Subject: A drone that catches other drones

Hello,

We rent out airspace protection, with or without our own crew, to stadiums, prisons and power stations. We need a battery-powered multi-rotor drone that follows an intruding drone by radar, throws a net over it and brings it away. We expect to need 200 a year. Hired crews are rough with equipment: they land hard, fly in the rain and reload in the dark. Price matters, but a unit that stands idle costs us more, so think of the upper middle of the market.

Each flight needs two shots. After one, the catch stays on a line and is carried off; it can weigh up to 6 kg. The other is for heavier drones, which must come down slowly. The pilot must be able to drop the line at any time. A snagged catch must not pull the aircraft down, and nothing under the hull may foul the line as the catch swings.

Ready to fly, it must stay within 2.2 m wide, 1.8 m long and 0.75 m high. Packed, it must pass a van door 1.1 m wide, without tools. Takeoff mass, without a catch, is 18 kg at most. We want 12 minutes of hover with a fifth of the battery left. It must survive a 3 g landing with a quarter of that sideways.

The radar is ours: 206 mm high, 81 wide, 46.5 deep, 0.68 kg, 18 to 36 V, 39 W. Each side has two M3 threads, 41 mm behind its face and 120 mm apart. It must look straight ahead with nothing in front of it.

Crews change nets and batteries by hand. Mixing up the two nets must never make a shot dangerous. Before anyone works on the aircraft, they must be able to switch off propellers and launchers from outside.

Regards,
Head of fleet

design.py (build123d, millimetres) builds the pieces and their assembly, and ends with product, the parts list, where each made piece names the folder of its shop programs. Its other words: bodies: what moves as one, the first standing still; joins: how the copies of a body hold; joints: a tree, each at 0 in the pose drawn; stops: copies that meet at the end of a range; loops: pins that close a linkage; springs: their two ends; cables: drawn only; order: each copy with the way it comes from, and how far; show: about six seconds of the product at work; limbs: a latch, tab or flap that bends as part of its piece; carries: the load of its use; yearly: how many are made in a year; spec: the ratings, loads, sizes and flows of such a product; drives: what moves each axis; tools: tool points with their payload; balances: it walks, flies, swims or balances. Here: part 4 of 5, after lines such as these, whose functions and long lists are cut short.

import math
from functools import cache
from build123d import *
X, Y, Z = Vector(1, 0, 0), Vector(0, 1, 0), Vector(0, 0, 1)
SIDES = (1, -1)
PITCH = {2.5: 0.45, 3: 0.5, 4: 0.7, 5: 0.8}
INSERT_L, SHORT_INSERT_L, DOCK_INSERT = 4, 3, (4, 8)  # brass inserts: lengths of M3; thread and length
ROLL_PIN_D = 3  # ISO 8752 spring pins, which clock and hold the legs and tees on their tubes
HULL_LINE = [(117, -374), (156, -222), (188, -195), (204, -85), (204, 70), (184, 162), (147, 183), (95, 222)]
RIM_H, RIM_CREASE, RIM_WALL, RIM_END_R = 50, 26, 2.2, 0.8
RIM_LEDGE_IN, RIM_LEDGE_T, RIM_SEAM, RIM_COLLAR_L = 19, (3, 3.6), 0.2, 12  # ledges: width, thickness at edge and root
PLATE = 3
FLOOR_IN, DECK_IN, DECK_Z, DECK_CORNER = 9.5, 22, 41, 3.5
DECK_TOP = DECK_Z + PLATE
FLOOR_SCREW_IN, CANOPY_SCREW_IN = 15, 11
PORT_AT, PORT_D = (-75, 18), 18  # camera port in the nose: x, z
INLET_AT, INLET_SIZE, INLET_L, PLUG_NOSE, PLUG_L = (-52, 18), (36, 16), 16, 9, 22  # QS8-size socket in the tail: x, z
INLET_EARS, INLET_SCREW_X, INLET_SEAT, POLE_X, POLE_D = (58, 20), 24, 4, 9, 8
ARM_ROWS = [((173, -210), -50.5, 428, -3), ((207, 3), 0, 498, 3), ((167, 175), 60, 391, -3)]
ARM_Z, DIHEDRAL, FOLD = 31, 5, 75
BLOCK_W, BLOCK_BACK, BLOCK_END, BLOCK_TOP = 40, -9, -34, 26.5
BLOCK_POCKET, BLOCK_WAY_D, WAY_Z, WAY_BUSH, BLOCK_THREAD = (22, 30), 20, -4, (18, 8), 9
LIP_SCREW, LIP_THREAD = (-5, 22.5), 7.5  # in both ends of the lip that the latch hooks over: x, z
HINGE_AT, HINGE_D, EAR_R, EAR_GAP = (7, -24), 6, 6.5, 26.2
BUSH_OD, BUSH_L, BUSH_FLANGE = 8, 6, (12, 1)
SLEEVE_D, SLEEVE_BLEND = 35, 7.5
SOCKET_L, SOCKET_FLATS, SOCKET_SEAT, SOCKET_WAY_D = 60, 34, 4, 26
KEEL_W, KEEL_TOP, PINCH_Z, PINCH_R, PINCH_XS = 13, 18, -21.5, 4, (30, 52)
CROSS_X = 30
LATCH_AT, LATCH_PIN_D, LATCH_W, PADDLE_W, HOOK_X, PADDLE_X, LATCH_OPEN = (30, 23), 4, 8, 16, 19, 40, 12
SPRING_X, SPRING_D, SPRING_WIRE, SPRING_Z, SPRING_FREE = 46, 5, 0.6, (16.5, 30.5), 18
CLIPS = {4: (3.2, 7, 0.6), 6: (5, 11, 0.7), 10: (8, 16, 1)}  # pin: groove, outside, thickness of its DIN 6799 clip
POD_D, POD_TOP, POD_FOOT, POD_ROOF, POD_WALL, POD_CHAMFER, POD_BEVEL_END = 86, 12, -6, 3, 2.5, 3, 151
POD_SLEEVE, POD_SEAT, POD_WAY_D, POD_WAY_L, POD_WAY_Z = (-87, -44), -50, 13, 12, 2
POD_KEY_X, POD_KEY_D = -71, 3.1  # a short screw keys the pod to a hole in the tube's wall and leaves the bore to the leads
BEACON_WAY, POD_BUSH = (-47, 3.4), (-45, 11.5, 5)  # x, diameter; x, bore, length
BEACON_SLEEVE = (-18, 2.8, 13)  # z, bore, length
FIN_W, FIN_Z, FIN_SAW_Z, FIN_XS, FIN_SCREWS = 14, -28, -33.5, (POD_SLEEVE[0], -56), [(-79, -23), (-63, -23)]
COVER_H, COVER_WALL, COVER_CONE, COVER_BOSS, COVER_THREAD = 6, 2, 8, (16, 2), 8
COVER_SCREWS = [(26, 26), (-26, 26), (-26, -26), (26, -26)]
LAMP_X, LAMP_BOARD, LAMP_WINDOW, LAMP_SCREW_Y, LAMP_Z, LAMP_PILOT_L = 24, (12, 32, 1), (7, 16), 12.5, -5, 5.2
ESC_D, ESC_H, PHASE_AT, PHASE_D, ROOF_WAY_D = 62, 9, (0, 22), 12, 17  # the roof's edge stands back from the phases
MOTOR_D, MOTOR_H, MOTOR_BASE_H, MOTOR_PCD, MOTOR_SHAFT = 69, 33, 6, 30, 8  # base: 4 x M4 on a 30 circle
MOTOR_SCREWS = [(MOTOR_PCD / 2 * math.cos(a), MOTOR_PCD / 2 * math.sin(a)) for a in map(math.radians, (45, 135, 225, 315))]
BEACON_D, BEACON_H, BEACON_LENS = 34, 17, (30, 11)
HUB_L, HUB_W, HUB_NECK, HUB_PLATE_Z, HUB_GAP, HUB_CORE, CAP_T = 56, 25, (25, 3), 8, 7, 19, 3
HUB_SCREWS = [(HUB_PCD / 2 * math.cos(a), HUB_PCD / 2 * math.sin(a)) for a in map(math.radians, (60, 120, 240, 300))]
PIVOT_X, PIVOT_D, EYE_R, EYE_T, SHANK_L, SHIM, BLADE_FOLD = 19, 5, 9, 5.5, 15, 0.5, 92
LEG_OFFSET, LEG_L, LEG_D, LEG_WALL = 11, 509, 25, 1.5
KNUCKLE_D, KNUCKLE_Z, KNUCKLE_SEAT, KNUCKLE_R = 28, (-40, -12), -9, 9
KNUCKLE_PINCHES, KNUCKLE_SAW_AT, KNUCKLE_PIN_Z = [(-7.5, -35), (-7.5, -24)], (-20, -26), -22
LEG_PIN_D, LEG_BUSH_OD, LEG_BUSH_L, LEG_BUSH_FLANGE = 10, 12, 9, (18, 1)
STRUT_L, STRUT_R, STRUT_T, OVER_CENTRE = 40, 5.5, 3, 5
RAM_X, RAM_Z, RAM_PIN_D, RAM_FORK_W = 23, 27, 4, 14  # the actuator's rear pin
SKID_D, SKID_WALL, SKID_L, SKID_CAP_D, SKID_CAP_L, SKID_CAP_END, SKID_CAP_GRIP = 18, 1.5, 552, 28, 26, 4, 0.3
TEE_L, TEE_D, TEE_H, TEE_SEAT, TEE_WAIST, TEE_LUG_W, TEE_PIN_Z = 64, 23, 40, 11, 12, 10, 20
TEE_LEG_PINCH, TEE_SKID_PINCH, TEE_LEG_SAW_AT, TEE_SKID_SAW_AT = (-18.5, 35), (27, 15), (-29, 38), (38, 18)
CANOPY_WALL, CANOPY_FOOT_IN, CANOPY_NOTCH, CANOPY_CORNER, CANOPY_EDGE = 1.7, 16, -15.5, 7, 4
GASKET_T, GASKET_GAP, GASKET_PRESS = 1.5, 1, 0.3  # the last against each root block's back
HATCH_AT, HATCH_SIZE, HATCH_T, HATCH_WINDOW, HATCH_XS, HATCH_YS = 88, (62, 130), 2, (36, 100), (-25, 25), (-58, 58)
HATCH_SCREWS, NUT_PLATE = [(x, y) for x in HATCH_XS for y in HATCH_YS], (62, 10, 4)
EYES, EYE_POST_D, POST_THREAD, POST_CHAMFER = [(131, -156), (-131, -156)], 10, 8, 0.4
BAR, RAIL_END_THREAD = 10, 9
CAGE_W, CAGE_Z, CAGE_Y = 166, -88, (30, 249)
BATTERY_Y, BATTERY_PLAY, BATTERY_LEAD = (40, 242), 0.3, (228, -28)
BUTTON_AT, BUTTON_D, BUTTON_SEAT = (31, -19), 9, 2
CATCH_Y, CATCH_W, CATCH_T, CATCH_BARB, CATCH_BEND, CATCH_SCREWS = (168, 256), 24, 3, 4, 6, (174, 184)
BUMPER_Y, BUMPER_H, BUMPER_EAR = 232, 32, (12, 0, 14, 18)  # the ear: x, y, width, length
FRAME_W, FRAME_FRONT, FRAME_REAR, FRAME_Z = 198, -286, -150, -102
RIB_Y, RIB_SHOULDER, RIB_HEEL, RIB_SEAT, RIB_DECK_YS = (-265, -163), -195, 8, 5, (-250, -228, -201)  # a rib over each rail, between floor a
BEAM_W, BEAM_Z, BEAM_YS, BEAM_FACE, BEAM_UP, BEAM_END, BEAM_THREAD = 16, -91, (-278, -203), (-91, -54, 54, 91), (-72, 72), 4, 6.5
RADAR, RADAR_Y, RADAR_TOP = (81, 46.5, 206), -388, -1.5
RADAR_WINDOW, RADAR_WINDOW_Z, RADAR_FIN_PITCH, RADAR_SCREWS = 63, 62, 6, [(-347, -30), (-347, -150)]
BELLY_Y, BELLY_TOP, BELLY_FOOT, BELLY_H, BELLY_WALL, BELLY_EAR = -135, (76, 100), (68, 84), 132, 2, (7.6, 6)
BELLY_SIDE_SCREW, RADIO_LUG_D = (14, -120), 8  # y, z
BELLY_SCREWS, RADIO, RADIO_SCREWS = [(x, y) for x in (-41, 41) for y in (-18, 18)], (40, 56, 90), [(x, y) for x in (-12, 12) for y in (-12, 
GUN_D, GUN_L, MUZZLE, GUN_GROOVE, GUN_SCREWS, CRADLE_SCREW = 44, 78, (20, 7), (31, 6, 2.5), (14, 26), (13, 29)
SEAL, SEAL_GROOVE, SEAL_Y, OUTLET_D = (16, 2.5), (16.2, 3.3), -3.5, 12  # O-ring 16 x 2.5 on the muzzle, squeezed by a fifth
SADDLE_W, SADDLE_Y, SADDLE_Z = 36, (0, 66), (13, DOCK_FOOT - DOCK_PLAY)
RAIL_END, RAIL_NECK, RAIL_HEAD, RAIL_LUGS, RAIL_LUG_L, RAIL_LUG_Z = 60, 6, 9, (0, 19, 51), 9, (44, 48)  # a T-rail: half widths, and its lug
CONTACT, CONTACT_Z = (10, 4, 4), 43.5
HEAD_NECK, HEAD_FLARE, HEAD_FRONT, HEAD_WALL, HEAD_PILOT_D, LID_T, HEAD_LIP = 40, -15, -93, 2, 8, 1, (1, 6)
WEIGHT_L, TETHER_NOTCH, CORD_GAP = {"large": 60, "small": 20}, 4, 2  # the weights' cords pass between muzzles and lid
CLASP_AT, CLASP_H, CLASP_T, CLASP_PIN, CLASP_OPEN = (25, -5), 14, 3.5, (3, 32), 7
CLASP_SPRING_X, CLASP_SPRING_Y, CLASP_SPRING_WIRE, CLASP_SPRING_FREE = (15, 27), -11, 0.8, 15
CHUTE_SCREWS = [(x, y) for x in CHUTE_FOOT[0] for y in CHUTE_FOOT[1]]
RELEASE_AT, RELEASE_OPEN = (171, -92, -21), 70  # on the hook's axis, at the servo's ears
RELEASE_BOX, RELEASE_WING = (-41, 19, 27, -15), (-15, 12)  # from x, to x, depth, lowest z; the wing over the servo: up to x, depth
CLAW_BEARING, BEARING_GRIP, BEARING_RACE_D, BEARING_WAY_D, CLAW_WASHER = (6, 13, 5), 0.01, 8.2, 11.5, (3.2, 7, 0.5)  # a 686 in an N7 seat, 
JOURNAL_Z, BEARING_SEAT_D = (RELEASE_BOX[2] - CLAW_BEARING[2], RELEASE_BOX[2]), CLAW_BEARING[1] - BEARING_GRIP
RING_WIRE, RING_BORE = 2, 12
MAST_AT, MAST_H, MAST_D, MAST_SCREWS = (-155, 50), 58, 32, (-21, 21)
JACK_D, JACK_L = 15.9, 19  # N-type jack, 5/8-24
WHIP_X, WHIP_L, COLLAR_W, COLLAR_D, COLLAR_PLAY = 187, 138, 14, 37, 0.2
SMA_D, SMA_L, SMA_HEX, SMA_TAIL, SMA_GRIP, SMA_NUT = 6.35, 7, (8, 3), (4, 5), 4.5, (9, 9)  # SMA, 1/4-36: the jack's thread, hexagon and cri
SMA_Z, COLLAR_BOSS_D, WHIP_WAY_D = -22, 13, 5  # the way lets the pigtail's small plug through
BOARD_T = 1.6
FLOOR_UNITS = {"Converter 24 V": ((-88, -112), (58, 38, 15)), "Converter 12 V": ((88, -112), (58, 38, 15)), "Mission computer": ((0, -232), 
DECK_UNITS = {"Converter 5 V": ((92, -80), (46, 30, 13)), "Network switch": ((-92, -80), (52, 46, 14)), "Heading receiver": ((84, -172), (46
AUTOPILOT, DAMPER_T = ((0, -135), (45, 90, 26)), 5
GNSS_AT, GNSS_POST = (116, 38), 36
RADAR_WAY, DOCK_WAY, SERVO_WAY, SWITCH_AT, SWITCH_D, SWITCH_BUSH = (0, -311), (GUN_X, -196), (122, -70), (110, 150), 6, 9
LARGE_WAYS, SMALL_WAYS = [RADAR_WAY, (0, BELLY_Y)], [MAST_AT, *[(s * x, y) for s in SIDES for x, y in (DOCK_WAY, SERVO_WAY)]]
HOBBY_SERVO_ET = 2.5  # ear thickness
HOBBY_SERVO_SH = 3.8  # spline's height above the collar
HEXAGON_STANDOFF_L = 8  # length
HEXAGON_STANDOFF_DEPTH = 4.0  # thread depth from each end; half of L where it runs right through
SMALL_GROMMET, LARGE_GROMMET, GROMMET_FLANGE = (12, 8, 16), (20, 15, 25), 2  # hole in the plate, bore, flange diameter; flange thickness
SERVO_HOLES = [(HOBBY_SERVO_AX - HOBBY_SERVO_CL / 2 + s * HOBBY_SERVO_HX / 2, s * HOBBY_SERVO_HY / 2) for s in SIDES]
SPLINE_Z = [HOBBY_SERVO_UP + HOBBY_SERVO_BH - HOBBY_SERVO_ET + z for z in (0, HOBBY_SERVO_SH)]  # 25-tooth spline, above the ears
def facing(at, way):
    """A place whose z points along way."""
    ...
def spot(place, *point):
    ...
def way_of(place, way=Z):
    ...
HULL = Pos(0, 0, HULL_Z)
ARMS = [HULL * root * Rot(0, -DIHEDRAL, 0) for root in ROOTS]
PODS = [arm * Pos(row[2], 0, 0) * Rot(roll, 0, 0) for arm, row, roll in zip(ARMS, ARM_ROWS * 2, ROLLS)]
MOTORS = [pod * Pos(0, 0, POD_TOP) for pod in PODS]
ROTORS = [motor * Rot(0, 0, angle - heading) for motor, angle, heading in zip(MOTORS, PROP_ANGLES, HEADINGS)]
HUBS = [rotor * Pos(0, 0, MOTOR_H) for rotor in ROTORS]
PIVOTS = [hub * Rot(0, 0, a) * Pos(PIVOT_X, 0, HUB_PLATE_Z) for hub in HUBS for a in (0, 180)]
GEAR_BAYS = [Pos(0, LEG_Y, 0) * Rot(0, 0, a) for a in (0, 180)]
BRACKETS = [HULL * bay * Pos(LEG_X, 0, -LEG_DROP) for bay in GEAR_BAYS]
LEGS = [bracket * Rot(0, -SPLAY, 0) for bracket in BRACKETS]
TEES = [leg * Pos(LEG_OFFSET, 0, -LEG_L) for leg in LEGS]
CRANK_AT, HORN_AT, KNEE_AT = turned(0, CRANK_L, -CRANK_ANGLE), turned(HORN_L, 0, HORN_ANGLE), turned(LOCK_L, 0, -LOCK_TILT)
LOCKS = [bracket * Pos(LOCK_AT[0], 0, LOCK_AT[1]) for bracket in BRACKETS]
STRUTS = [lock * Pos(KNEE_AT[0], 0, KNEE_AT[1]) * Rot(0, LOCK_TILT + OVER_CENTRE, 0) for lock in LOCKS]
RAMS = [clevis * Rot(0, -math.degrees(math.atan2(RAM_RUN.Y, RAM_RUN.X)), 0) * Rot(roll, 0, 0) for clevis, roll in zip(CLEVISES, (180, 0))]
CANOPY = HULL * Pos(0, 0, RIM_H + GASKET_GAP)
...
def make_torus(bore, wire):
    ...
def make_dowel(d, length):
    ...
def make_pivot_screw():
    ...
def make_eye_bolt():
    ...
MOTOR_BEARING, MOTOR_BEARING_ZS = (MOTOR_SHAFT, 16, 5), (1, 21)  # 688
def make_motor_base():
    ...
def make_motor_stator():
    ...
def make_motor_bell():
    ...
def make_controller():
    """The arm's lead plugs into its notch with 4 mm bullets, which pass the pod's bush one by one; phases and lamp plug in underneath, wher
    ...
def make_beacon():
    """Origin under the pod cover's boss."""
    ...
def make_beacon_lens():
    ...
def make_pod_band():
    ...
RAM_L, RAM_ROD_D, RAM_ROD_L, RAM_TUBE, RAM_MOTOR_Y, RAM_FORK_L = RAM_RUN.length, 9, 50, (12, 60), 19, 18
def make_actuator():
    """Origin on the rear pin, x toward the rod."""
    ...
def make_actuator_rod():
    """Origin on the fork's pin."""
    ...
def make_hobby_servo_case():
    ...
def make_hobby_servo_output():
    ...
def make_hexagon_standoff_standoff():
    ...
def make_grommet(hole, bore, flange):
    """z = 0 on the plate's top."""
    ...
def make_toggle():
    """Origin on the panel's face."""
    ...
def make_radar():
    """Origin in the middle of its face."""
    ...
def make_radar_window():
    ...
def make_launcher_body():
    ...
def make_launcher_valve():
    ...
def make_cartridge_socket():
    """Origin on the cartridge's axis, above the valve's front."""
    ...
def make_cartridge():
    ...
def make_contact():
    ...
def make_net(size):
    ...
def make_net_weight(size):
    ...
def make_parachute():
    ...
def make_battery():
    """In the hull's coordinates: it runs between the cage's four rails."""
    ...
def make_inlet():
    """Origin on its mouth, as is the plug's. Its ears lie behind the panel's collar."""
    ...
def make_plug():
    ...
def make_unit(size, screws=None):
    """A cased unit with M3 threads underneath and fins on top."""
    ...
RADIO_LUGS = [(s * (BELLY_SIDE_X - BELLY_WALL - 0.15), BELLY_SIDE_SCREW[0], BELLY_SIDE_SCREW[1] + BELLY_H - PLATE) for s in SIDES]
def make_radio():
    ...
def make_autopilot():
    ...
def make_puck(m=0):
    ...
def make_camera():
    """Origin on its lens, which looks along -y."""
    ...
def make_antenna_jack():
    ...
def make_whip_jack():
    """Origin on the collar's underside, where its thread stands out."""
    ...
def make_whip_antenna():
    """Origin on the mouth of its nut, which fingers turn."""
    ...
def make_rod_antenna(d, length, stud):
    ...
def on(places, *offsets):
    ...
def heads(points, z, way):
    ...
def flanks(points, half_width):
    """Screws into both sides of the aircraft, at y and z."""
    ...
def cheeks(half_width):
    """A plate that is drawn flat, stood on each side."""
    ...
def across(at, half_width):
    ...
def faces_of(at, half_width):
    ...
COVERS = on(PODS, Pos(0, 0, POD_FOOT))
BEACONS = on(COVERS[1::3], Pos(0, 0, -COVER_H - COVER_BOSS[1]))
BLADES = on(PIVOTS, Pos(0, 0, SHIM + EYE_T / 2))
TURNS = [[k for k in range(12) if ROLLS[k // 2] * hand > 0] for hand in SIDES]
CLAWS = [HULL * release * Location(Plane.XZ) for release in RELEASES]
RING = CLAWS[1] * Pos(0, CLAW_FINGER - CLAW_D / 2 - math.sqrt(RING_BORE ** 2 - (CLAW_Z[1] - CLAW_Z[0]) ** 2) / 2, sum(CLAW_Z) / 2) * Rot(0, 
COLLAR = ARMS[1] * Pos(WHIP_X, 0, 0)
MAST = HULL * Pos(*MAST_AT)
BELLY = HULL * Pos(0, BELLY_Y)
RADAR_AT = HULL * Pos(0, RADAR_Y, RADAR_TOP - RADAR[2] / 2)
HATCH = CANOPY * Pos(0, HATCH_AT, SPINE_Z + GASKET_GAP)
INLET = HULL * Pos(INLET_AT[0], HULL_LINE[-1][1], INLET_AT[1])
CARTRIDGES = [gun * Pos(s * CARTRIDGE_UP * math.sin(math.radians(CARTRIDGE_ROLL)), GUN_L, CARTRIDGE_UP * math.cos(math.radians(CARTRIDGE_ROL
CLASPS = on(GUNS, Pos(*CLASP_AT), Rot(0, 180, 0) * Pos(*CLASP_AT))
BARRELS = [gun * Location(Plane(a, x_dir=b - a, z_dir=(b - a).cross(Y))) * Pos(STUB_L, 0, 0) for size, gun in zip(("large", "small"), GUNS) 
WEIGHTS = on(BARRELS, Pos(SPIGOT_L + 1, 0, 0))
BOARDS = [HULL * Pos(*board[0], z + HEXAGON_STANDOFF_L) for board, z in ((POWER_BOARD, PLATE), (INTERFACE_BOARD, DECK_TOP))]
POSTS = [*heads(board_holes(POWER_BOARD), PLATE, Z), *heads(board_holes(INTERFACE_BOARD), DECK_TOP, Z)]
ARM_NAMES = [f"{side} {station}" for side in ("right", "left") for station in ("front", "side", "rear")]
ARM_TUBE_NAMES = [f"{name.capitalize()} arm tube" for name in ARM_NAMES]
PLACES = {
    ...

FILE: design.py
    "Beacon sleeve": on(PODS[1::3], Pos(BEACON_WAY[0], 0, BEACON_SLEEVE[0])), "Beacon": BEACONS, "Beacon lens": on(BEACONS, Pos(0, 0, -BEACON_H)),
    "Propeller hub": HUBS, "Hub cap": on(HUBS, Pos(0, 0, HUB_PLATE_Z + HUB_GAP)), "Anticlockwise blade": [BLADES[k] for k in TURNS[0]], "Clockwise blade": [BLADES[k] for k in TURNS[1]],
    "Pivot screw": PIVOTS, "Blade washer": on(PIVOTS, Pos(0, 0, 0), Pos(0, 0, SHIM + EYE_T)), "Wave washer": on(PIVOTS, Pos(0, 0, 2 * SHIM + EYE_T)),
    "Leg bracket": BRACKETS, "Leg knuckle": LEGS, "Leg tube": on(TEES, Pos(0, 0, TEE_SEAT) * Rot(0, -90, 0)), "Skid tee": TEES, "Skid tube": on(TEES, Pos(0, -SKID_L / 2, 0) * Rot(0, 0, 90)),
    "Skid cap": on(TEES, *faces_of((0, 0), SKID_L / 2)), "Knuckle pin": on(LEGS, across((LEG_OFFSET, KNUCKLE_PIN_Z), KNUCKLE_D / 2)), "Tee pin": on(TEES, facing((KNUCKLE_D / 2, 0, TEE_PIN_Z), X)),
    "Lock lever": LOCKS, "Strut link": on(STRUTS, *[Location(along_y(y)) for y in (STRUT_W / 2, STRUT_T - STRUT_W / 2)]), "Horn pin": on(LOCKS, across(HORN_AT, -RAM_FORK_W / 2)),
    "Actuator post": [HULL * GEAR_BAYS[0]], "Leg actuator": RAMS, "Actuator rod": on(RAMS, Pos(RAM_L, 0, 0)),
    "Cage top rail": on([HULL], *[Pos(s * CAGE_RAIL_X, 0, -BAR / 2) for s in SIDES]), "Cage bottom rail": on([HULL], *[Pos(s * CAGE_RAIL_X, 0, CAGE_Z + PLATE + BAR / 2) for s in SIDES]),
    "Cage side": cheeks(CAGE_W / 2), "Cage floor": [HULL * Pos(0, 0, CAGE_Z)], "Battery stop": [HULL * Pos(0, BATTERY_Y[0] - BAR / 2, CAGE_Z + PLATE + BAR / 2) * Rot(0, 0, 90)],
    "Battery catch": [HULL * Pos(0, 0, CAGE_Z)], "Tail bumper": [HULL * Pos(s * CAGE_RAIL_X, BUMPER_Y, CAGE_Z) * Rot(0, 0, 90 - 90 * s) for s in SIDES],
    "Battery": [HULL], "Battery button": [HULL * facing((BUTTON_AT[0], BATTERY_Y[1] - BUTTON_SEAT, BUTTON_AT[1]), Y)], "Power inlet": [INLET], "Battery plug": [INLET],
    "Frame rail": on([HULL], *[Pos(s * FRAME_RAIL_X, 0, -BAR / 2) for s in SIDES]), "Radar rail": on([HULL], *[Pos(s * RADAR_RAIL_X, 0, -BAR / 2) for s in SIDES]),
    "Frame rib": on([HULL], *[Pos(s * FRAME_RAIL_X, 0, 0) for s in SIDES]), "Frame side": cheeks(FRAME_W / 2), "Frame face": [HULL * Location(along_y(FRAME_FRONT))], "Frame beam": [HULL * Pos(0, y, BEAM_Z) for y in BEAM_YS], "Frame shelf": [HULL * Pos(0, 0, BEAM_Z - BAR / 2 - PLATE)],
    "Radar cheek": cheeks(RADAR[0] / 2), "Radar": [RADAR_AT], "Radar upper window": [RADAR_AT * Pos(0, 0, RADAR_WINDOW_Z)], "Radar lower window": [RADAR_AT * Pos(0, 0, -RADAR_WINDOW_Z)],
    "Belly pod": [BELLY], "Radio": [BELLY * Pos(0, 0, PLATE - BELLY_H)], "Camera": [HULL * Pos(PORT_AT[0], HULL_LINE[0][1] + 0.5, PORT_AT[1])],
    **{f"{side} {name}": [gun] for side, gun in zip(("Right", "Left"), GUNS) for name in ("dock", "cradle")},
    "Dock contacts": on(GUNS, Pos(0, RAIL_END + CONTACT[1] / 2, CONTACT_Z)), "Cradle contacts": on(GUNS, Pos(0, RAIL_END - CONTACT[1] / 2, CONTACT_Z)),
    "Launcher body": GUNS, "Launcher valve": GUNS, "Cartridge socket": CARTRIDGES, "Gas cartridge": CARTRIDGES, "Muzzle seal": on(GUNS, facing((0, SEAL_Y, 0), -Y)),
    **{f"{size} {name}": [gun] for size, gun in zip(("Large", "Small"), GUNS) for name in ("head neck", "head shell", "net")},
    **{f"{size} head lid": [gun * Location(along_y(HEAD_FRONT))] for size, gun in zip(("Large", "Small"), GUNS)},
    "Upper barrel": BARRELS[0:4:2], "Lower barrel": BARRELS[1:4:2], "Short barrel": BARRELS[4:], "Heavy net weight": WEIGHTS[:4], "Net weight": WEIGHTS[4:],
    "Head clasp": CLASPS, "Clasp pin": on(GUNS, *[Pos(s * CLASP_AT[0], CLASP_AT[1], -CLASP_PIN[1] / 2) for s in SIDES]),
    "Clasp spring": on(GUNS, *[facing((s * CLASP_SPRING_X[0], CLASP_SPRING_Y, 0), X * s) for s in SIDES]), "Tether ring": [RING],
    "Parachute tube": [HULL], "Parachute lid": [HULL * CHUTE], "Parachute": [HULL * CHUTE],
    "Right release housing": [HULL * RELEASES[0]], "Left release housing": [HULL * RELEASES[1]], "Release servo": SERVOS, "Servo output": on(CLAWS, Pos(0, 0, -HOBBY_SERVO_ET)), "Release claw": CLAWS,
    **{f"Claw bearing {ring} ring": on(CLAWS, Pos(0, 0, JOURNAL_Z[0])) for ring in ("inner", "outer")}, "Claw washer": on(CLAWS, Pos(0, 0, JOURNAL_Z[1])),
    "Antenna mount": [MAST], "Antenna jack": [MAST * Pos(0, 0, -MAST_H)], "Link antenna": [MAST * Pos(0, 0, -MAST_H - JACK_L)], "Whip collar": [COLLAR], "Whip jack": [COLLAR * Pos(0, 0, SMA_Z)], "Whip antenna": [COLLAR * Pos(0, 0, SMA_Z - SMA_L + SMA_GRIP)],
    "Power board": BOARDS[:1], "Interface board": BOARDS[1:], "Standoff": POSTS,
    "Large grommet": heads(LARGE_WAYS, PLATE, Z), "Small grommet": heads(SMALL_WAYS, PLATE, Z), "Arming switch": heads(SWITCH_SPOTS, 0, -Z), "Switch nut": heads(SWITCH_SPOTS, 0, -Z),
    **{name: [HULL * Pos(*at, z)] for units, z in ((FLOOR_UNITS, PLATE), (DECK_UNITS, DECK_TOP)) for name, (at, _) in units.items()},
    "Damper pad": [HULL * Pos(*AUTOPILOT[0], DECK_TOP)], "Autopilot": [HULL * Pos(*AUTOPILOT[0], DECK_TOP + DAMPER_T)],
    "Heading antenna": heads(GNSS_SPOTS, DECK_TOP + GNSS_POST, Z), "Satellite antenna": [CANOPY * DOME],
    "Rim insert": heads(rim_screws(CANOPY_SCREW_IN), RIM_H, Z) + heads(rim_screws(FLOOR_SCREW_IN), PLATE, -Z), "Hanger insert": heads(HANGER_HOLES, 0, Z), "Dock insert": [HULL * facing((s * (FRAME_W / 2 + PLATE), y, z), X * -s) for s in SIDES for y, z in DOCK_HOLES],
    "Cross nut": on(ARMS, facing((CROSS_X, -SOCKET_FLATS / 2, 0), -Y)),
    "Catch nut": heads([(0, y) for y in CATCH_SCREWS], CAGE_Z - CATCH_T, -Z), "Collar nut": [COLLAR * facing((0, -TEE_LUG_W / 2, COLLAR_D / 2 + 3.5), -Y)]}
SCREWS = {
    "Floor screw": ("ISO7380 M4x10", heads([*ROOT_HOLES, *BRACKET_FLOOR_HOLES, *POST_HOLES], 0, -Z)),
    "Deck screw": ("ISO7380 M4x10", heads([*ROOT_HOLES, *BRACKET_DECK_HOLES, *POST_HOLES, *TIE_HOLES, *RIB_DECK_HOLES], DECK_TOP, Z)),
    "Lip screw": ("ISO4762 M3x6", on(PLACES["Root block"], *faces_of(LIP_SCREW, BLOCK_W / 2))),
    "Release screw": ("ISO7380 M4x8", heads(RELEASE_HOLES, PLATE, Z)),
    "Tie screw": ("ISO4762 M4x45", heads(TIE_HOLES, RELEASE_AT[2] + RELEASE_BOX[3], -Z)),
    "Inlet screw": ("ISO7380 M3x12", [HULL * facing(at, Y) for at in INLET_SCREWS]),
    "Eye post screw": ("ISO7380 M4x10", heads(EYES, DECK_Z, -Z)),
    "Rim screw": ("ISO7380 M3x6", heads(rim_screws(FLOOR_SCREW_IN), 0, -Z)),
    "Canopy screw": ("ISO7380 M3x6", heads(rim_screws(CANOPY_SCREW_IN), RIM_H + GASKET_GAP + CANOPY_WALL, Z)),
    "Hatch screw": ("ISO7380 M3x10", on([HATCH], *[Pos(x, y, HATCH_T) for x, y in HATCH_SCREWS])),
    "Rail screw": ("ISO7380 M3x10", heads(RAIL_HOLES, PLATE, Z)),
    "Rib screw": ("ISO4762 M3x16", heads(RIB_FLOOR_HOLES, PLATE + RIB_SEAT, Z)),
    "Hanger screw": ("ISO7380 M3x8", heads(HANGER_HOLES, PLATE, Z)),
    "Floor unit screw": ("ISO7380 M3x8", heads(FLOOR_UNIT_HOLES, 0, -Z)),
    "Deck unit screw": ("ISO7380 M3x8", heads([*DECK_UNIT_HOLES, *GNSS_SPOTS], DECK_Z, -Z)),
    "Standoff screw": ("ISO7380 M3x6", on(POSTS, facing((0, 0, -PLATE), -Z))),
    "Board screw": ("ISO7380 M3x5", on(POSTS, Pos(0, 0, HEXAGON_STANDOFF_L + BOARD_T))),
    "Radio screw": ("ISO7380 M3x8", on([BELLY], *[facing((x, y, -BELLY_H), -Z) for x, y in RADIO_SCREWS])),
    "Belly screw": ("ISO7380 M3x8", flanks([(BELLY_Y + BELLY_SIDE_SCREW[0], BELLY_SIDE_SCREW[1])], BELLY_SIDE_X + 0.08)),
    "Cage side screw": ("ISO7380 M3x10", flanks(CAGE_SIDE_HOLES, CAGE_W / 2 + PLATE)),

    "Cage floor screw": ("ISO7380 M3x10", heads(CAGE_FLOOR_HOLES, CAGE_Z, -Z)),
    "Bumper screw": ("ISO4762 M3x16", heads(BUMPER_HOLES, CAGE_Z - 5, -Z)),
    "Catch screw": ("ISO7380 M3x12", heads([(0, y) for y in CATCH_SCREWS], CAGE_Z + PLATE, Z)),
    "Frame side screw": ("ISO7380 M3x8", flanks(FRAME_SIDE_HOLES, FRAME_W / 2 + PLATE)),
    "Frame face screw": ("ISO7380 M3x8", [HULL * facing((x, FRAME_FRONT - PLATE, z), -Y) for x, z in FRAME_FACE_HOLES]),
    "Shelf screw": ("ISO7380 M3x10", heads(SHELF_HOLES, BEAM_Z - BAR / 2 - PLATE, -Z)),
    "Radar screw": ("ISO7380 M3x10", flanks([*RADAR_RAIL_HOLES, *RADAR_SCREWS], RADAR[0] / 2 + PLATE)),
    "Dock screw": ("ISO7380 M4x10", on(PLACES["Dock insert"], Pos(0, 0, PLATE))),
    "Cradle screw": ("ISO4762 M4x12", on(GUNS, *[Pos(0, y, GUN_D / 2 + 6) for y in GUN_SCREWS])),
    "Cradle side screw": ("TAPPING 2.9x9.5", [gun * facing((s * SADDLE_W / 2, *CRADLE_SCREW), X * s) for gun, s in zip(GUNS, SIDES)]),
    "Servo screw": ("ISO7380 M3x8", on(SERVOS, *[facing((x, y, 0), -Z) for x, y in SERVO_HOLES])),
    "Claw screw": ("ISO7380 M3x18", on(CLAWS, Pos(0, 0, JOURNAL_Z[1] + CLAW_WASHER[2]))),
    "Socket screw": ("ISO4762 M3x12", on(ARMS, *[across((x, PINCH_Z), KEEL_W / 2) for x in PINCH_XS])),
    "Cross screw": ("ISO4762 M3x40", on(ARMS, across((CROSS_X, 0), SOCKET_FLATS / 2))),
    "Pod screw": ("ISO4762 M3x14", on(PODS, *[across(at, FIN_W / 2) for at in FIN_SCREWS])),
    "Pod key screw": ("ISO7380 M3x4", on(PODS, across((POD_KEY_X, 0), SLEEVE_D / 2))),
    "Motor screw": ("ISO7380 M4x18", on(MOTORS, *[facing((x, y, -POD_ROOF - ESC_H), -Z) for x, y in MOTOR_SCREWS])),
    "Cover screw": ("ISO7380 M3x8", on(COVERS, *[facing((x, y, -COVER_WALL - 0.5), -Z) for x, y in COVER_SCREWS])),
    "Lamp screw": ("TAPPING 2.2x6.5", on(PODS, *[Pos(LAMP_X, s * LAMP_SCREW_Y, LAMP_Z + LAMP_BOARD[2]) for s in SIDES])),
    "Beacon screw": ("ISO7380 M4x8", on(BEACONS, Pos(0, 0, COVER_WALL))),
    "Hub screw": ("ISO7380 M3x22", on(HUBS, *[Pos(x, y, HUB_PLATE_Z + HUB_GAP + CAP_T) for x, y in HUB_SCREWS])),
    "Knuckle screw": ("ISO4762 M3x12", on(LEGS, *[across(at, KEEL_W / 2) for at in KNUCKLE_PINCHES])),
    "Tee screw": ("ISO4762 M3x10", on(TEES, across(TEE_LEG_PINCH, TEE_LUG_W / 2), *[facing((TEE_LUG_W / 2, s * TEE_SKID_PINCH[0], TEE_SKID_PINCH[1]), X) for s in SIDES])),
    "Collar screw": ("ISO7380 M3x16", [COLLAR * across((0, COLLAR_D / 2 + 3.5), TEE_LUG_W / 2)])}
PLACES |= {name: places for name, (_, places) in SCREWS.items()}


def copies(name, piece=None):
    piece = piece or make_screw(SCREWS[name][0])
    return [place * piece for place in PLACES[name]]


if __name__ == "__main__":
    assembly = Compound(children=[
        *copies("Floor plate", make_floor_plate()),  # Floor plate
        *copies("Deck plate", make_deck_plate()),  # Deck plate
        *copies("Root block", make_root_block()),  # Root block
        *copies("Right nose panel", make_rim_panel(0, 1)),  # Right nose panel
        *copies("Right fore panel", make_rim_panel(1, 1)),  # Right fore panel
        *copies("Right aft panel", make_rim_panel(2, 1)),  # Right aft panel
        *copies("Left nose panel", make_rim_panel(0, -1)),  # Left nose panel
        *copies("Left fore panel", make_rim_panel(1, -1)),  # Left fore panel
        *copies("Left aft panel", make_rim_panel(2, -1)),  # Left aft panel
        *copies("Tail panel", make_rim_panel(3)),  # Tail panel
        *copies("Canopy", make_canopy()),  # Canopy
        *copies("Canopy gasket", make_canopy_gasket()),  # Canopy gasket
        *copies("Root dam", make_root_dam()),  # Root dam
        *copies("Hatch", make_hatch()),  # Hatch
        *copies("Hatch gasket", make_hatch_gasket()),  # Hatch gasket
        *copies("Nut plate", make_nut_plate()),  # Nut plate
        *copies("Antenna cap", make_antenna_cap()),  # Antenna cap
        *copies("Right ridge strip", make_ridge_strip(1)),  # Right ridge strip
        *copies("Left ridge strip", make_ridge_strip(-1)),  # Left ridge strip
        *copies("Eye post", make_eye_post()),  # Eye post
        *copies("Antenna post", make_antenna_post()),  # Antenna post
        *copies("Tie post", make_tie_post()),  # Tie post
        *copies("Arm socket", make_arm_socket()),  # Arm socket
        *copies("Arm latch", make_arm_latch()),  # Arm latch
        *copies("Latch spring", make_spring(*SPRING_SIZES["Latch spring"])),  # Latch spring
        *copies("Hinge pin", make_pin(*PINS["Hinge pin"])),  # Hinge pin
        *copies("Latch pin", make_pin(*PINS["Latch pin"])),  # Latch pin
        *copies("Leg pin", make_pin(*PINS["Leg pin"])),  # Leg pin
        *copies("Strut pin", make_pin(*PINS["Strut pin"])),  # Strut pin
        *copies("Horn pin", make_dowel(RAM_PIN_D, RAM_FORK_W)),  # Horn pin
        *copies("Right front arm tube", make_arm_tube(0)),  # Right front arm tube
        *copies("Right side arm tube", make_arm_tube(1)),  # Right side arm tube
        *copies("Right rear arm tube", make_arm_tube(2)),  # Right rear arm tube
        *copies("Left front arm tube", make_arm_tube(3)),  # Left front arm tube
        *copies("Left side arm tube", make_arm_tube(4)),  # Left side arm tube
        *copies("Left rear arm tube", make_arm_tube(5)),  # Left rear arm tube
        *copies("Motor pod", make_motor_pod()),  # Motor pod
        *copies("Pod cover", make_pod_cover()),  # Pod cover
        *copies("Lamp board", make_lamp_board()),  # Lamp board
        *copies("Lamp lens", make_lamp_lens()),  # Lamp lens
        *copies("Propeller hub", make_prop_hub()),  # Propeller hub
        *copies("Hub cap", make_hub_cap()),  # Hub cap
        *copies("Anticlockwise blade", make_blade(1)),  # Anticlockwise blade
        *copies("Clockwise blade", make_blade(-1)),  # Clockwise blade
        *copies("Leg bracket", make_leg_bracket()),  # Leg bracket
        *copies("Leg knuckle", make_leg_knuckle()),  # Leg knuckle
        *copies("Lock lever", make_lock_lever()),  # Lock lever
        *copies("Strut link", make_strut_link()),  # Strut link
        *copies("Leg tube", make_leg_tube()),  # Leg tube
        *copies("Skid tube", make_tube(SKID_D, SKID_WALL, SKID_L)),  # Skid tube
        *copies("Skid tee", make_skid_tee()),  # Skid tee
        *copies("Skid cap", make_skid_cap()),  # Skid cap
        *copies("Actuator post", make_actuator_post()),  # Actuator post
        *copies("Cage top rail", make_rail(*RAILS["Cage top rail"])),  # Cage top rail
        *copies("Cage bottom rail", make_rail(*RAILS["Cage bottom rail"])),  # Cage bottom rail
        *copies("Battery stop", make_rail(*RAILS["Battery stop"])),  # Battery stop
        *copies("Frame rail", make_rail(*RAILS["Frame rail"])),  # Frame rail
        *copies("Radar rail", make_rail(*RAILS["Radar rail"])),  # Radar rail
        *copies("Cage side", make_cage_side()),  # Cage side
        *copies("Cage floor", make_cage_floor()),  # Cage floor
        *copies("Battery catch", make_battery_catch()),  # Battery catch
        *copies("Tail bumper", make_tail_bumper()),  # Tail bumper
        *copies("Frame side", make_frame_side()),  # Frame side
        *copies("Frame face", make_frame_face()),  # Frame face
        *copies("Frame beam", make_frame_beam()),  # Frame beam
        *copies("Frame rib", make_frame_rib()),  # Frame rib
        *copies("Frame shelf", make_frame_shelf()),  # Frame shelf
        *copies("Radar cheek", make_radar_cheek()),  # Radar cheek
        *copies("Belly pod", make_belly_pod()),  # Belly pod
        *copies("Right dock", make_dock(1)),  # Right dock
        *copies("Left dock", make_dock(-1)),  # Left dock
        *copies("Right cradle", make_cradle(1)),  # Right cradle
        *copies("Left cradle", make_cradle(-1)),  # Left cradle
        *copies("Right release housing", make_release_housing(1)),  # Right release housing
        *copies("Left release housing", make_release_housing(-1)),  # Left release housing
        *copies("Large head neck", make_head_neck("large")),  # Large head neck
        *copies("Small head neck", make_head_neck("small")),  # Small head neck
        *copies("Large head shell", make_head_shell("large")),  # Large head shell
        *copies("Small head shell", make_head_shell("small")),  # Small head shell
        *copies("Upper barrel", make_barrel("large", 0)),  # Upper barrel
        *copies("Lower barrel", make_barrel("large", 1)),  # Lower barrel
        *copies("Short barrel", make_barrel("small", 0)),  # Short barrel
        *copies("Large head lid", make_head_lid("large")),  # Large head lid
        *copies("Small head lid", make_head_lid("small")),  # Small head lid
        *copies("Head clasp", make_head_clasp()),  # Head clasp
        *copies("Clasp spring", make_spring(*SPRING_SIZES["Clasp spring"])),  # Clasp spring
        *copies("Release claw", make_release_claw()),  # Release claw
        *copies("Antenna mount", make_antenna_mount()),  # Antenna mount
        *copies("Whip collar", make_whip_collar()),  # Whip collar
        *copies("Damper pad", make_damper_pad()),  # Damper pad
        *copies("Power board", make_power_board()),  # Power board
        *copies("Interface board", make_interface_board()),  # Interface board
        *copies("Parachute tube", make_chute_tube()),  # Parachute tube
        *copies("Parachute lid", make_chute_lid()),  # Parachute lid
        *copies("Motor base", make_motor_base()),  # Motor base
        *copies("Motor stator", make_motor_stator()),  # Motor stator
        *copies("Motor bell", make_motor_bell()),  # Motor bell
        *copies("Motor bearing", make_ring(*MOTOR_BEARING)),  # Motor bearing
        *copies("Motor controller", make_controller()),  # Motor controller
        *copies("Beacon", make_beacon()),  # Beacon
        *copies("Beacon lens", make_beacon_lens()),  # Beacon lens
        *copies("Pivot screw", make_pivot_screw()),  # Pivot screw
        *copies("Eye bolt", make_eye_bolt()),  # Eye bolt
        *copies("Blade washer", make_ring(PIVOT_D + 0.3, SHIM_D, SHIM)),  # Blade washer
        *copies("Wave washer", make_ring(PIVOT_D + 0.3, 11, SHIM)),  # Wave washer
        *copies("Hinge bush", make_bush(HINGE_D, BUSH_OD, BUSH_L, BUSH_FLANGE)),  # Hinge bush
        *copies("Leg bush", make_bush(LEG_PIN_D, LEG_BUSH_OD, LEG_BUSH_L, LEG_BUSH_FLANGE)),  # Leg bush
        *copies("Cable bush", make_ring(WAY_BUSH[0], BLOCK_WAY_D, WAY_BUSH[1])),  # Cable bush
        *copies("Pod bush", make_ring(POD_BUSH[1], POD_WAY_D, POD_BUSH[2])),  # Pod bush
        *copies("Beacon sleeve", make_ring(BEACON_SLEEVE[1], BEACON_WAY[1], BEACON_SLEEVE[2])),  # Beacon sleeve
        *copies("Hinge clip", make_clip(PINS["Hinge pin"][0])),  # Hinge clip
        *copies("Latch clip", make_clip(PINS["Latch pin"][0])),  # Latch clip
        *copies("Leg clip", make_clip(PINS["Leg pin"][0])),  # Leg clip
        *copies("Strut clip", make_clip(PINS["Strut pin"][0])),  # Strut clip
        *copies("Pod band", make_pod_band()),  # Pod band
        *copies("Knuckle pin", make_roll_pin(KNUCKLE_D)),  # Knuckle pin
        *copies("Tee pin", make_roll_pin(KNUCKLE_D)),  # Tee pin
        *copies("Leg actuator", make_actuator()),  # Leg actuator
        *copies("Actuator rod", make_actuator_rod()),  # Actuator rod
        *copies("Battery", make_battery()),  # Battery
        *copies("Battery button", make_ring(3, BUTTON_D, BUTTON_SEAT + 1)),  # Battery button
        *copies("Power inlet", make_inlet()),  # Power inlet
        *copies("Battery plug", make_plug()),  # Battery plug
        *copies("Radar", make_radar()),  # Radar
        *copies("Radar upper window", make_radar_window()),  # Radar upper window
        *copies("Radar lower window", make_radar_window()),  # Radar lower window
        *copies("Radio", make_radio()),  # Radio
        *copies("Camera", make_camera()),  # Camera
        *copies("Dock contacts", make_contact()),  # Dock contacts
        *copies("Cradle contacts", make_contact()),  # Cradle contacts
        *copies("Launcher body", make_launcher_body()),  # Launcher body
        *copies("Launcher valve", make_launcher_valve()),  # Launcher valve
        *copies("Cartridge socket", make_cartridge_socket()),  # Cartridge socket
        *copies("Gas cartridge", make_cartridge()),  # Gas cartridge
        *copies("Muzzle seal", make_torus(*SEAL)),  # Muzzle seal
        *copies("Large net", make_net("large")),  # Large net
        *copies("Small net", make_net("small")),  # Small net
        *copies("Heavy net weight", make_net_weight("large")),  # Heavy net weight
        *copies("Net weight", make_net_weight("small")),  # Net weight
        *copies("Parachute", make_parachute()),  # Parachute
        *copies("Tether ring", make_torus(RING_BORE, RING_WIRE)),  # Tether ring
        *copies("Clasp pin", make_dowel(*CLASP_PIN)),  # Clasp pin
        *copies("Release servo", make_hobby_servo_case()),  # Release servo
        *copies("Servo output", make_hobby_servo_output()),  # Servo output
        *copies("Claw bearing inner ring", make_ring(CLAW_BEARING[0], BEARING_RACE_D, CLAW_BEARING[2])),  # Claw bearing inner ring
        *copies("Claw bearing outer ring", make_ring(BEARING_RACE_D + 0.1, *CLAW_BEARING[1:])),  # Claw bearing outer ring
        *copies("Claw washer", make_ring(*CLAW_WASHER)),  # Claw washer
        *copies("Antenna jack", make_antenna_jack()),  # Antenna jack
        *copies("Link antenna", make_rod_antenna(20, 165, JACK_D)),  # Link antenna
        *copies("Whip jack", make_whip_jack()),  # Whip jack
        *copies("Whip antenna", make_whip_antenna()),  # Whip antenna
        *copies("Standoff", make_hexagon_standoff_standoff()),  # Standoff
        *copies("Large grommet", make_grommet(*LARGE_GROMMET)),  # Large grommet
        *copies("Small grommet", make_grommet(*SMALL_GROMMET)),  # Small grommet
        *copies("Arming switch", make_toggle()),  # Arming switch
        *copies("Switch nut", make_nut(*SWITCH_NUT)),  # Switch nut
        *copies("Converter 24 V", make_unit(FLOOR_UNITS["Converter 24 V"][1])),  # Converter 24 V
        *copies("Converter 12 V", make_unit(FLOOR_UNITS["Converter 12 V"][1])),  # Converter 12 V
        *copies("Mission computer", make_unit(FLOOR_UNITS["Mission computer"][1])),  # Mission computer
        *copies("Converter 5 V", make_unit(DECK_UNITS["Converter 5 V"][1])),  # Converter 5 V
        *copies("Network switch", make_unit(DECK_UNITS["Network switch"][1])),  # Network switch
        *copies("Heading receiver", make_unit(DECK_UNITS["Heading receiver"][1])),  # Heading receiver
        *copies("Autopilot", make_autopilot()),  # Autopilot
        *copies("Heading antenna", make_puck(3)),  # Heading antenna
        *copies("Satellite antenna", make_puck()),  # Satellite antenna
        *copies("Rim insert", make_insert(3, SHORT_INSERT_L)),  # Rim insert
        *copies("Hanger insert", make_insert(3, INSERT_L)),  # Hanger insert
        *copies("Dock insert", make_insert(*DOCK_INSERT)),  # Dock insert
        *copies("Cross nut", make_nut(*LOCK_NUT)),  # Cross nut
        *copies("Catch nut", make_nut(*LOCK_NUT)),  # Catch nut
        *copies("Collar nut", make_nut(*LOCK_NUT)),  # Collar nut
        *copies("Floor screw"),  # Floor screw
        *copies("Deck screw"),  # Deck screw
        *copies("Lip screw"),  # Lip screw
        *copies("Release screw"),  # Release screw
        *copies("Tie screw"),  # Tie screw
        *copies("Inlet screw"),  # Inlet screw
        *copies("Eye post screw"),  # Eye post screw
        *copies("Rim screw"),  # Rim screw
        *copies("Canopy screw"),  # Canopy screw
        *copies("Hatch screw"),  # Hatch screw
        *copies("Rail screw"),  # Rail screw
        *copies("Rib screw"),  # Rib screw
        *copies("Hanger screw"),  # Hanger screw
        *copies("Floor unit screw"),  # Floor unit screw
        *copies("Deck unit screw"),  # Deck unit screw
        *copies("Standoff screw"),  # Standoff screw
        *copies("Board screw"),  # Board screw
        *copies("Radio screw"),  # Radio screw
        *copies("Belly screw"),  # Belly screw
        *copies("Cage side screw"),  # Cage side screw
        *copies("Cage floor screw"),  # Cage floor screw
        *copies("Bumper screw"),  # Bumper screw
        *copies("Catch screw"),  # Catch screw
        *copies("Frame side screw"),  # Frame side screw
        *copies("Frame face screw"),  # Frame face screw
        *copies("Shelf screw"),  # Shelf screw
        *copies("Radar screw"),  # Radar screw
        *copies("Dock screw"),  # Dock screw
        *copies("Cradle screw"),  # Cradle screw
        *copies("Cradle side screw"),  # Cradle side screw
        *copies("Servo screw"),  # Servo screw
        *copies("Claw screw"),  # Claw screw
        *copies("Socket screw"),  # Socket screw
        *copies("Cross screw"),  # Cross screw
        *copies("Pod screw"),  # Pod screw
        *copies("Pod key screw"),  # Pod key screw
        *copies("Motor screw"),  # Motor screw
        *copies("Cover screw"),  # Cover screw
        *copies("Lamp screw"),  # Lamp screw
        *copies("Beacon screw"),  # Beacon screw
        *copies("Hub screw"),  # Hub screw
        *copies("Knuckle screw"),  # Knuckle screw
        *copies("Tee screw"),  # Tee screw
        *copies("Collar screw"),  # Collar screw
    ])


# ---------------------------------------------------------------- the product
def every(*names):
    return [f"{name}-{k + 1}" for name in names for k in range(len(PLACES[name]))]


def share(k, of, *names):
    """The copies that belong to the k-th of so many like assemblies."""
    return [f"{name}-{k * n + i + 1}" for name in names for n in [len(PLACES[name]) // of] for i in range(n)]


def place_of(copy):
    name, _, number = copy.rpartition("-")
    return PLACES[name][int(number) - 1]


def made(material, finish, *names, **more):
    return {name: {"folder": name.lower().replace(" ", "_"), "material": material, "finish": finish, **more} for name in names}


def unit(bought, material, finish, grams, *threads, **more):
    return {"bought": bought, "material": material, "finish": finish, "grams": grams, **({"threads": [t for group in threads for t in group]} if threads else {}), **more}


def thread(m, starts, way, length, male=False, pitch=None):
    return [{"male": male, "d": m, "pitch": pitch or PITCH[m], "from": Vector(p), "to": Vector(p) + way * length} for p in starts]


CARBON, BLACK, NYLON = "#4a4a4c plastic", "#1c1c1e anodised", "#202022 plastic"
MOTOR = "brushless outrunner motor 6218, 170 KV, 50 V, 24 A continuous, sealed bearings"
ACTUATOR = "miniature linear actuator 12 V, 300 N, holds 500 N, stroke 30, 82 closed, 4.8 mm a second, with potentiometer and end switches"
SERVO_NAME = "hobby servo standard 60 g, digital, 180 deg, 2 N m"
LAUNCHER = "net launcher, rated and tested unit with 12 V valve, nitrogen cartridge, regulator adjustable to 5 MPa, relief valve and a hand tap that shuts off the cartridge and vents the rest"
RADAR_NAME = "electronically scanned radar, 206 x 81 x 46.5, 18 to 36 V, 39 W"
BATTERY = "lithium battery pack 12S, 44.4 V, 16 Ah, hard case with protection, 200 A fuse, thermistor and 6 AWG lead"
WEBBING, WEAK_LINK, HOOK_PROOF = 80, 105, 400  # N
STROBE = "LED strobe beacon 5 V 2 W"
PIECES = {
    **made("phenolic laminate", NYLON, "Floor plate", "Deck plate"),
    **made("phenolic laminate", CARBON, "Cage side", "Cage floor", "Frame side", "Frame face", "Frame shelf", "Radar cheek"),
    **made("aluminium 6061-T6", "aluminium", "Root block", "Eye post", "Antenna post", "Tie post", "Nut plate", "Actuator post", "Frame rib", "Lock lever", "Strut link"),
    **made("aluminium 7075-T6", "aluminium", "Release claw"),
    **made("aluminium 7075-T6", BLACK, "Arm latch", "Head clasp"),
    **made("aluminium 6061-T6", BLACK, "Arm socket", "Motor pod", "Propeller hub", "Hub cap", "Leg bracket", "Leg knuckle", "Skid tee", "Frame beam", "Hatch", *RAILS, "Upper barrel", "Lower barrel", "Short barrel",
           "Right release housing", "Left release housing"),
    **made("aluminium 7075-T6", "#2c2c2e anodised", *ARM_TUBE_NAMES, "Leg tube", "Skid tube"),
    **made("stainless steel 303", "stainless steel", *PINS),
    **made("stainless steel 304", "stainless steel", *SPRING_SIZES),
    **made("PA12", NYLON, *[name for name in PLACES if name.endswith(("dock", "cradle", "neck", "strip"))], "Antenna cap", "Root dam", "Battery catch", "Tail bumper", "Antenna mount", "Whip collar", "Parachute tube"),
    **made("ASA", NYLON, *[name for name in PLACES if name.endswith("panel")], "Large head shell", "Small head shell", "Belly pod"),
    **made("ASA", "white plastic", "Canopy"),
    **made("ABS", "#343436 plastic", "Large head lid", "Small head lid"),
    **made("PA6-GF30", NYLON, "Pod cover"),
    **made("PA6-GF30", "#58585a plastic", "Anticlockwise blade", "Clockwise blade"),
    **made("acrylic", "clear", "Lamp lens"),
    **made("rubber EPDM", "black rubber", "Skid cap"),
    **made("foam", "black foam", "Canopy gasket", "Hatch gasket", "Damper pad"),
    **made("FR4", "green", "Power board", "Interface board", "Lamp board"),
    "Motor base": unit(MOTOR, "aluminium 7075", BLACK, 52, thread(4, MOTOR_SCREWS, Z, MOTOR_BASE_H)),
    "Motor stator": unit(MOTOR, "copper on silicon steel", "copper", 194),
    "Motor bearing": unit(MOTOR, "bearing steel", "steel", 4),
    "Motor bell": unit(MOTOR, "aluminium and steel", BLACK, 125, thread(3, [(x, y, MOTOR_H) for x, y in HUB_SCREWS], -Z, 6)),
    "Motor controller": unit("brushless motor controller 12S 60 A, potted, with an enable input that is off when open, bullet sockets and 5 V lamp outlet", "aluminium and resin", "dark grey anodised", 60),
    "Beacon": unit(STROBE, "aluminium", BLACK, 18, thread(4, [(0, 0, 0)], -Z, 8)),
    "Beacon lens": unit(STROBE, "PC", "#e8e8f0 plastic", 6),
    "Pivot screw": unit("low-head shoulder screw 5 x 10, M4", "alloy steel 12.9", "blackened steel", 2.6, thread(4, [(0, 0, 0)], -Z, PIVOT_THREAD, True)),
    "Eye bolt": unit("eye bolt M4 x 8, stainless A2", "stainless steel", "stainless steel", 8, thread(4, [(0, 0, 0)], -Z, 8, True)),
    "Blade washer": unit("nylon washer M5, 5.3 x 14 x 0.5", "PA6", "white plastic", 0.08),
    "Wave washer": unit("light wave spring washer 5.3 x 11, 1.3 free, 60 N at 0.5", "stainless spring steel 301", "stainless steel", 0.1, flexible=True),
    "Hinge bush": unit("flanged plain bush 6 x 8 x 6, flange 12, plastic", "filled pa6 with solid lubricant", "dark grey plastic", 0.28),
    "Leg bush": unit("flanged composite bush 10 x 12 x 9, flange 18", "mild steel strip with sintered bronze and PTFE lining", "tin-plated steel", 3.39),
    **{name: unit(f"slotted spring pin ISO 8752 {ROLL_PIN_D} x {length}, heavy duty, 6.32 kN", "spring steel", "oiled spring steel", round(0.033 * length, 2), flexible=True)
       for name, length in (("Knuckle pin", KNUCKLE_D), ("Tee pin", KNUCKLE_D))},
    "Cable bush": unit("nylon cable bush 18 x 20 x 8", "PA6", "black plastic", 0.5),
    "Pod bush": unit("nylon cable bush 11.5 x 13 x 5", "PA6", "black plastic", 0.2),
    "Pod band": unit("heavy-wall heat-shrink sleeve, 19 long, shrunk on 30", "HDPE", "black plastic", 2.5, flexible=True),
    "Beacon sleeve": unit("nylon cable bush 2.8 x 3.4 x 13", "PA6", "black plastic", 0.05),
    **{name.replace("pin", "clip"): {"bought": f"DIN6799 {CLIPS[d][0]}", "finish": "stainless steel"} for name, (d, _) in PINS.items()},
    "Leg actuator": unit(ACTUATOR, "aluminium and pa6", "black plastic", 66),
    "Actuator rod": unit(ACTUATOR, "stainless steel", "stainless steel", 14),
    "Battery": unit(BATTERY, "lithium cells in PC", "#2a2a2c plastic", 4300),
    "Battery button": unit(BATTERY, "PC", "red plastic", 0.2),
    "Power inlet": unit("panel inlet with 8 mm poles, QS8 size, 200 A", "pa6 and brass", "black plastic", 26, thread(3, [(s * INLET_SCREW_X, -RIM_COLLAR_L, 0) for s in SIDES], -Y, INLET_L - RIM_COLLAR_L)),
    "Battery plug": unit("keyed anti-spark plug with 8 mm poles, QS8 size, 200 A", "pa6 and brass", "#e0a020 plastic", 28),

    "Radar": unit(RADAR_NAME, "aluminium", "#a4a4a6 paint", 665, *[thread(3, [(s * RADAR[0] / 2, y - RADAR_Y, z - RADAR_TOP + RADAR[2] / 2) for y, z in RADAR_SCREWS], X * -s, 8) for s in SIDES]),
    "Radar upper window": unit(RADAR_NAME, "PC", "#e2e2c4 plastic", 8),
    "Radar lower window": unit(RADAR_NAME, "PC", "#dcdcdc plastic", 8),
    "Radio": unit("encrypted mesh radio 12 V 10 W", "aluminium", BLACK, 190, thread(3, RADIO_SCREWS, Z, 7), *[thread(3, [lug], X * -s, 8) for s, lug in zip(SIDES, RADIO_LUGS)]),
    "Camera": unit("bullet camera 18 mm, 5 V 1 W", "aluminium", BLACK, 18),
    "Dock contacts": unit("spring-pin connector, 4 pins, 3 A, 2.5 mm stroke", "brass in pa6", "brass", 0.6),
    "Cradle contacts": unit("target connector for spring pins, 4 pads, 3 A", "brass in pa6", "brass", 0.5),
    "Launcher body": unit(LAUNCHER, "aluminium", "aluminium", 170, thread(4, [(0, y, GUN_D / 2) for y in GUN_SCREWS], -Z, 8)),
    "Launcher valve": unit(LAUNCHER, "aluminium", BLACK, 170),
    "Cartridge socket": unit(LAUNCHER, "aluminium", BLACK, 25),
    "Gas cartridge": unit(LAUNCHER, "steel", "brass", 58),
    "Muzzle seal": {"bought": f"ORING {SEAL[0]}x{SEAL[1]}"},
    "Large net": unit("knotless polyethylene net, large, packed", "fabric", "white fabric", 130),
    "Small net": unit(f"knotless polyethylene net, small, packed with its tether, 4 m of {WEBBING} N tear webbing and a {WEAK_LINK} N weak link", "fabric", "white fabric", 70),
    "Tether ring": unit(f"welded ring {RING_WIRE} x {RING_BORE}, stainless A4, breaks at 1.5 kN", "stainless steel", "stainless steel", 1.1),
    **{name: unit(f"net weight 12.4 x {WEIGHT_L[size]}, steel core in rubber with two sealing lips", "rubber", "black rubber", grams) for name, size, grams in (("Heavy net weight", "large", 35), ("Net weight", "small", 14))},
    "Parachute": unit("drag parachute, packed", "fabric", "orange fabric", 70),
    "Parachute lid": unit("rubber end cap for a 50 mm tube, with a 5 mm eye", "rubber", "black rubber", 10),
    "Clasp pin": {"bought": f"ISO2338 {CLASP_PIN[0]}x{CLASP_PIN[1]}", "finish": "stainless steel"},
    "Horn pin": {"bought": f"ISO2338 {RAM_PIN_D}x{RAM_FORK_W}", "finish": "stainless steel"},
    "Large grommet": unit("rubber grommet for a 20 mm hole, 20 x 15, 3 mm panel", "rubber", "black rubber", 2.17, flexible=True),
    "Small grommet": unit("rubber grommet for a 12 mm hole, 12 x 8, 3 mm panel", "rubber", "black rubber", 1.03, flexible=True),
    "Arming switch": unit("sealed two-pole changeover toggle switch with locking lever, bush M6 x 0.75, 5 A 28 V", "brass and pa6", "nickel", 7, thread(SWITCH_D, [(0, 0, -PLATE)], Z, SWITCH_BUSH, True, 0.75)),
    "Switch nut": {"bought": "ISO4035 M6x0.75", "finish": "stainless steel"},
    "Release servo": unit(SERVO_NAME, "pa6, glass-filled", "black plastic", 58.8),
    "Servo output": unit(SERVO_NAME, "brass", "brass", 1.2, thread(3, [(0, 0, SPLINE_Z[1] + HOBBY_SERVO_ET)], -Z, HOBBY_SERVO_SH + 1)),
    **{f"Claw bearing {ring} ring": {"bought": "BEARING 686", "finish": "stainless steel"} for ring in ("inner", "outer")},
    "Claw washer": {"bought": "ISO7089 M3", "finish": "stainless steel"},
    "Antenna jack": unit("N-type bulkhead jack with coupling nut", "brass", "nickel", 32, thread(JACK_D, [(0, 0, -JACK_L)], Z, 8, False, 25.4 / 24)),
    "Link antenna": unit("omnidirectional antenna 2.4 GHz, N plug", "glass fibre", "black plastic", 55, thread(JACK_D, [(0, 0, 0)], Z, 7, True, 25.4 / 24)),
    "Whip jack": unit("SMA jack on a coaxial pigtail with an MMCX plug", "brass", "nickel", 3, thread(SMA_D, [(0, 0, 0)], -Z, SMA_L, True, 25.4 / 36)),
    "Whip antenna": unit("whip antenna 900 MHz with SMA plug", "wire in TPU", "black plastic", 9, thread(SMA_D, [(0, 0, 0)], -Z, SMA_GRIP, False, 25.4 / 36)),
    "Standoff": unit("hexagon standoff M3 x 8, female-female, 5.5 across flats, brass", "brass", "brass", 1.41, thread(3, [(0, 0, 0)], Z, HEXAGON_STANDOFF_DEPTH), thread(3, [(0, 0, HEXAGON_STANDOFF_L)], -Z, HEXAGON_STANDOFF_DEPTH)),
    **{name: unit(bought, "aluminium", finish, grams, thread(3, unit_holes(((0, 0), (FLOOR_UNITS | DECK_UNITS)[name][1])), Z, 7)) for name, bought, finish, grams in (
        ("Converter 24 V", "DC converter 36 to 60 V in, 24 V 3 A out, potted", "aluminium", 60), ("Converter 12 V", "DC converter 36 to 60 V in, 12 V 8 A out, potted", "aluminium", 60),
        ("Converter 5 V", "twin DC converter 36 to 60 V in, 2 x 5.3 V 5 A out, potted", "aluminium", 35), ("Mission computer", "embedded computer 12 V 20 W, with heat sink and fan", BLACK, 260),
        ("Network switch", "Ethernet switch, 5 ports, 12 V 2 W", BLACK, 35), ("Heading receiver", "two-antenna GNSS heading receiver with SMA jacks and CAN, 5 V 1 W", BLACK, 30))},
    "Autopilot": unit("autopilot with inertial unit, barometer and two power inlets, 5 V 3 W", "aluminium and ABS", "orange plastic", 75),
    "Heading antenna": unit("active GNSS antenna with M3 stud", "ABS", "black plastic", 25, thread(3, [(0, 0, 0)], -Z, 6, True)),
    "Satellite antenna": unit("GNSS receiver with compass, 5 V", "ABS", "black plastic", 30),
    **{f"{name} insert": {"bought": f"INSERT M{m}x{length}"} for name, m, length in (("Rim", 3, SHORT_INSERT_L), ("Hanger", 3, INSERT_L), ("Dock", *DOCK_INSERT))},
    **{f"{name} nut": {"bought": "ISO10511 M3", "finish": "stainless steel"} for name in ("Cross", "Catch", "Collar")},
    **{name: {"bought": size, "finish": "blackened steel" if name in ("Hub screw", "Pod key screw") else "stainless steel"} for name, (size, _) in SCREWS.items()}}

ARM_TUBES = every(*ARM_TUBE_NAMES)
BLADE_COPIES = {k: f"{name} blade-{i + 1}" for name, turn in zip(("Anticlockwise", "Clockwise"), TURNS) for i, k in enumerate(turn)}
PANELS = every(*[name for name in PLACES if name.endswith("panel")])
NECKS, BARREL_COPIES = every("Large head neck", "Small head neck"), ["Upper barrel-1", "Lower barrel-1", "Upper barrel-2", "Lower barrel-2", *every("Short barrel")]
WEIGHT_COPIES = every("Heavy net weight", "Net weight")
BODIES, JOINTS, STOPS, JOINS, DRIVES, LOOPS, SPRINGS, LIMBS = {"frame": ["Floor plate-1"]}, [], [], [], [], [], [], []
HANGERS = {"Belly pod": len(BELLY_SCREWS), "Parachute tube": len(CHUTE_SCREWS), "Antenna mount": len(MAST_SCREWS)}  # inserts in each


def joint(name, parent, child, members, place, axis, kind="hinge", **more):
    BODIES[child] = members
    JOINTS.append({"name": name, "type": kind, "on": parent, "moves": child, "at": place.position, "axis": way_of(place, axis), **more})


def join(how, firsts, seconds):
    JOINS.extend([a, seconds[k * len(seconds) // len(firsts)], how] for k, a in enumerate(firsts))


def panel_round(copy):
    """The rim panel that an insert sits in."""
    x, y, _ = place_of(copy).position
    station = sum(y > row[0][1] for row in ARM_ROWS)
    return PANELS[-1] if station == 3 else PANELS[station + 3 * (x < 0)]


# A rotor lifts 62 N at most, for 0.027 N m a newton. The hardest worked gives 35 N in hover, 50 N (1.35 N m) with 6 kg on the left release, 55 N while the webbing tears and 61.8 N as the weak link breaks.
# Lift shuts the fold; the hook carries the arm's weight and knocks.
for k, name in enumerate(ARM_NAMES):
    socket, latch, root, base, bell = (f"{piece}-{k + 1}" for piece in ("Arm socket", "Arm latch", "Root block", "Motor base", "Motor bell"))
    extras = share(k // 3, 2, "Beacon", "Beacon lens", "Beacon screw", "Beacon sleeve", "Pod band") * (k % 3 == 1) + every("Whip collar", "Whip jack", "Whip antenna", "Collar screw", "Collar nut") * (k == 1)
    members = share(k, 6, "Arm socket", "Hinge bush", "Latch spring", "Socket screw", "Cross screw", "Cross nut", "Motor pod", "Pod bush", "Pod key screw", "Pod screw", "Pod cover", "Cover screw", "Lamp board", "Lamp screw",
                    "Lamp lens", "Motor controller", "Motor base", "Motor stator", "Motor bearing", "Motor screw")
    joint(f"{name} fold", "frame", f"{name} arm", [*members, ARM_TUBES[k], f"Latch pin-{k + 1}", f"Latch clip-{k + 1}", *extras], ARMS[k] * Pos(HINGE_AT[0], 0, HINGE_AT[1]), Y,
          range=[0, FOLD], after={f"{name} latch": LATCH_OPEN}, holds_by=[latch, root])
    joint(f"{name} latch", f"{name} arm", f"{name} rocker", [latch], ARMS[k] * Pos(LATCH_AT[0], 0, LATCH_AT[1]), Y, range=[0, LATCH_OPEN])
    joint(f"{name} rotor", f"{name} arm", f"{name} propeller", share(k, 6, "Motor bell", "Propeller hub", "Hub cap", "Hub screw", "Pivot screw", "Blade washer", "Wave washer"), ROTORS[k], Z)
    for i in (2 * k, 2 * k + 1):
        joint(f"{name} blade {i % 2 + 1} fold", f"{name} propeller", f"{name} blade {i % 2 + 1}", [BLADE_COPIES[i]], BLADES[i], Z, range=[-BLADE_FOLD, BLADE_FOLD], holds_by=[f"Blade washer-{2 * i + 2}", BLADE_COPIES[i]])
        STOPS += [{"joint": JOINTS[-1]["name"], "at": s * BLADE_FOLD, "between": [BLADE_COPIES[i], f"Propeller hub-{k + 1}"]} for s in SIDES]
    STOPS += [{"joint": f"{name} fold", "at": at, "between": [socket, root]} for at in (0, FOLD)] + [{"joint": f"{name} latch", "at": at, "between": [latch, socket]} for at in (0, LATCH_OPEN)]
    SPRINGS.append({"copy": f"Latch spring-{k + 1}", "from": [f"{name} arm", spot(ARMS[k], SPRING_X, 0, SPRING_Z[0])], "to": [f"{name} rocker", spot(ARMS[k], SPRING_X, 0, SPRING_Z[1])]})
    DRIVES.append({"joint": f"{name} rotor", "by": [base, bell], "rated": 1.35, "peak": 1.7, "speed": 34800, "brake": False})  # 0.056 N m an ampere: 24 A, and the controller's limit of 30 A; 5800 rpm
    join("clamp", [socket, f"Motor pod-{k + 1}"], [ARM_TUBES[k]])
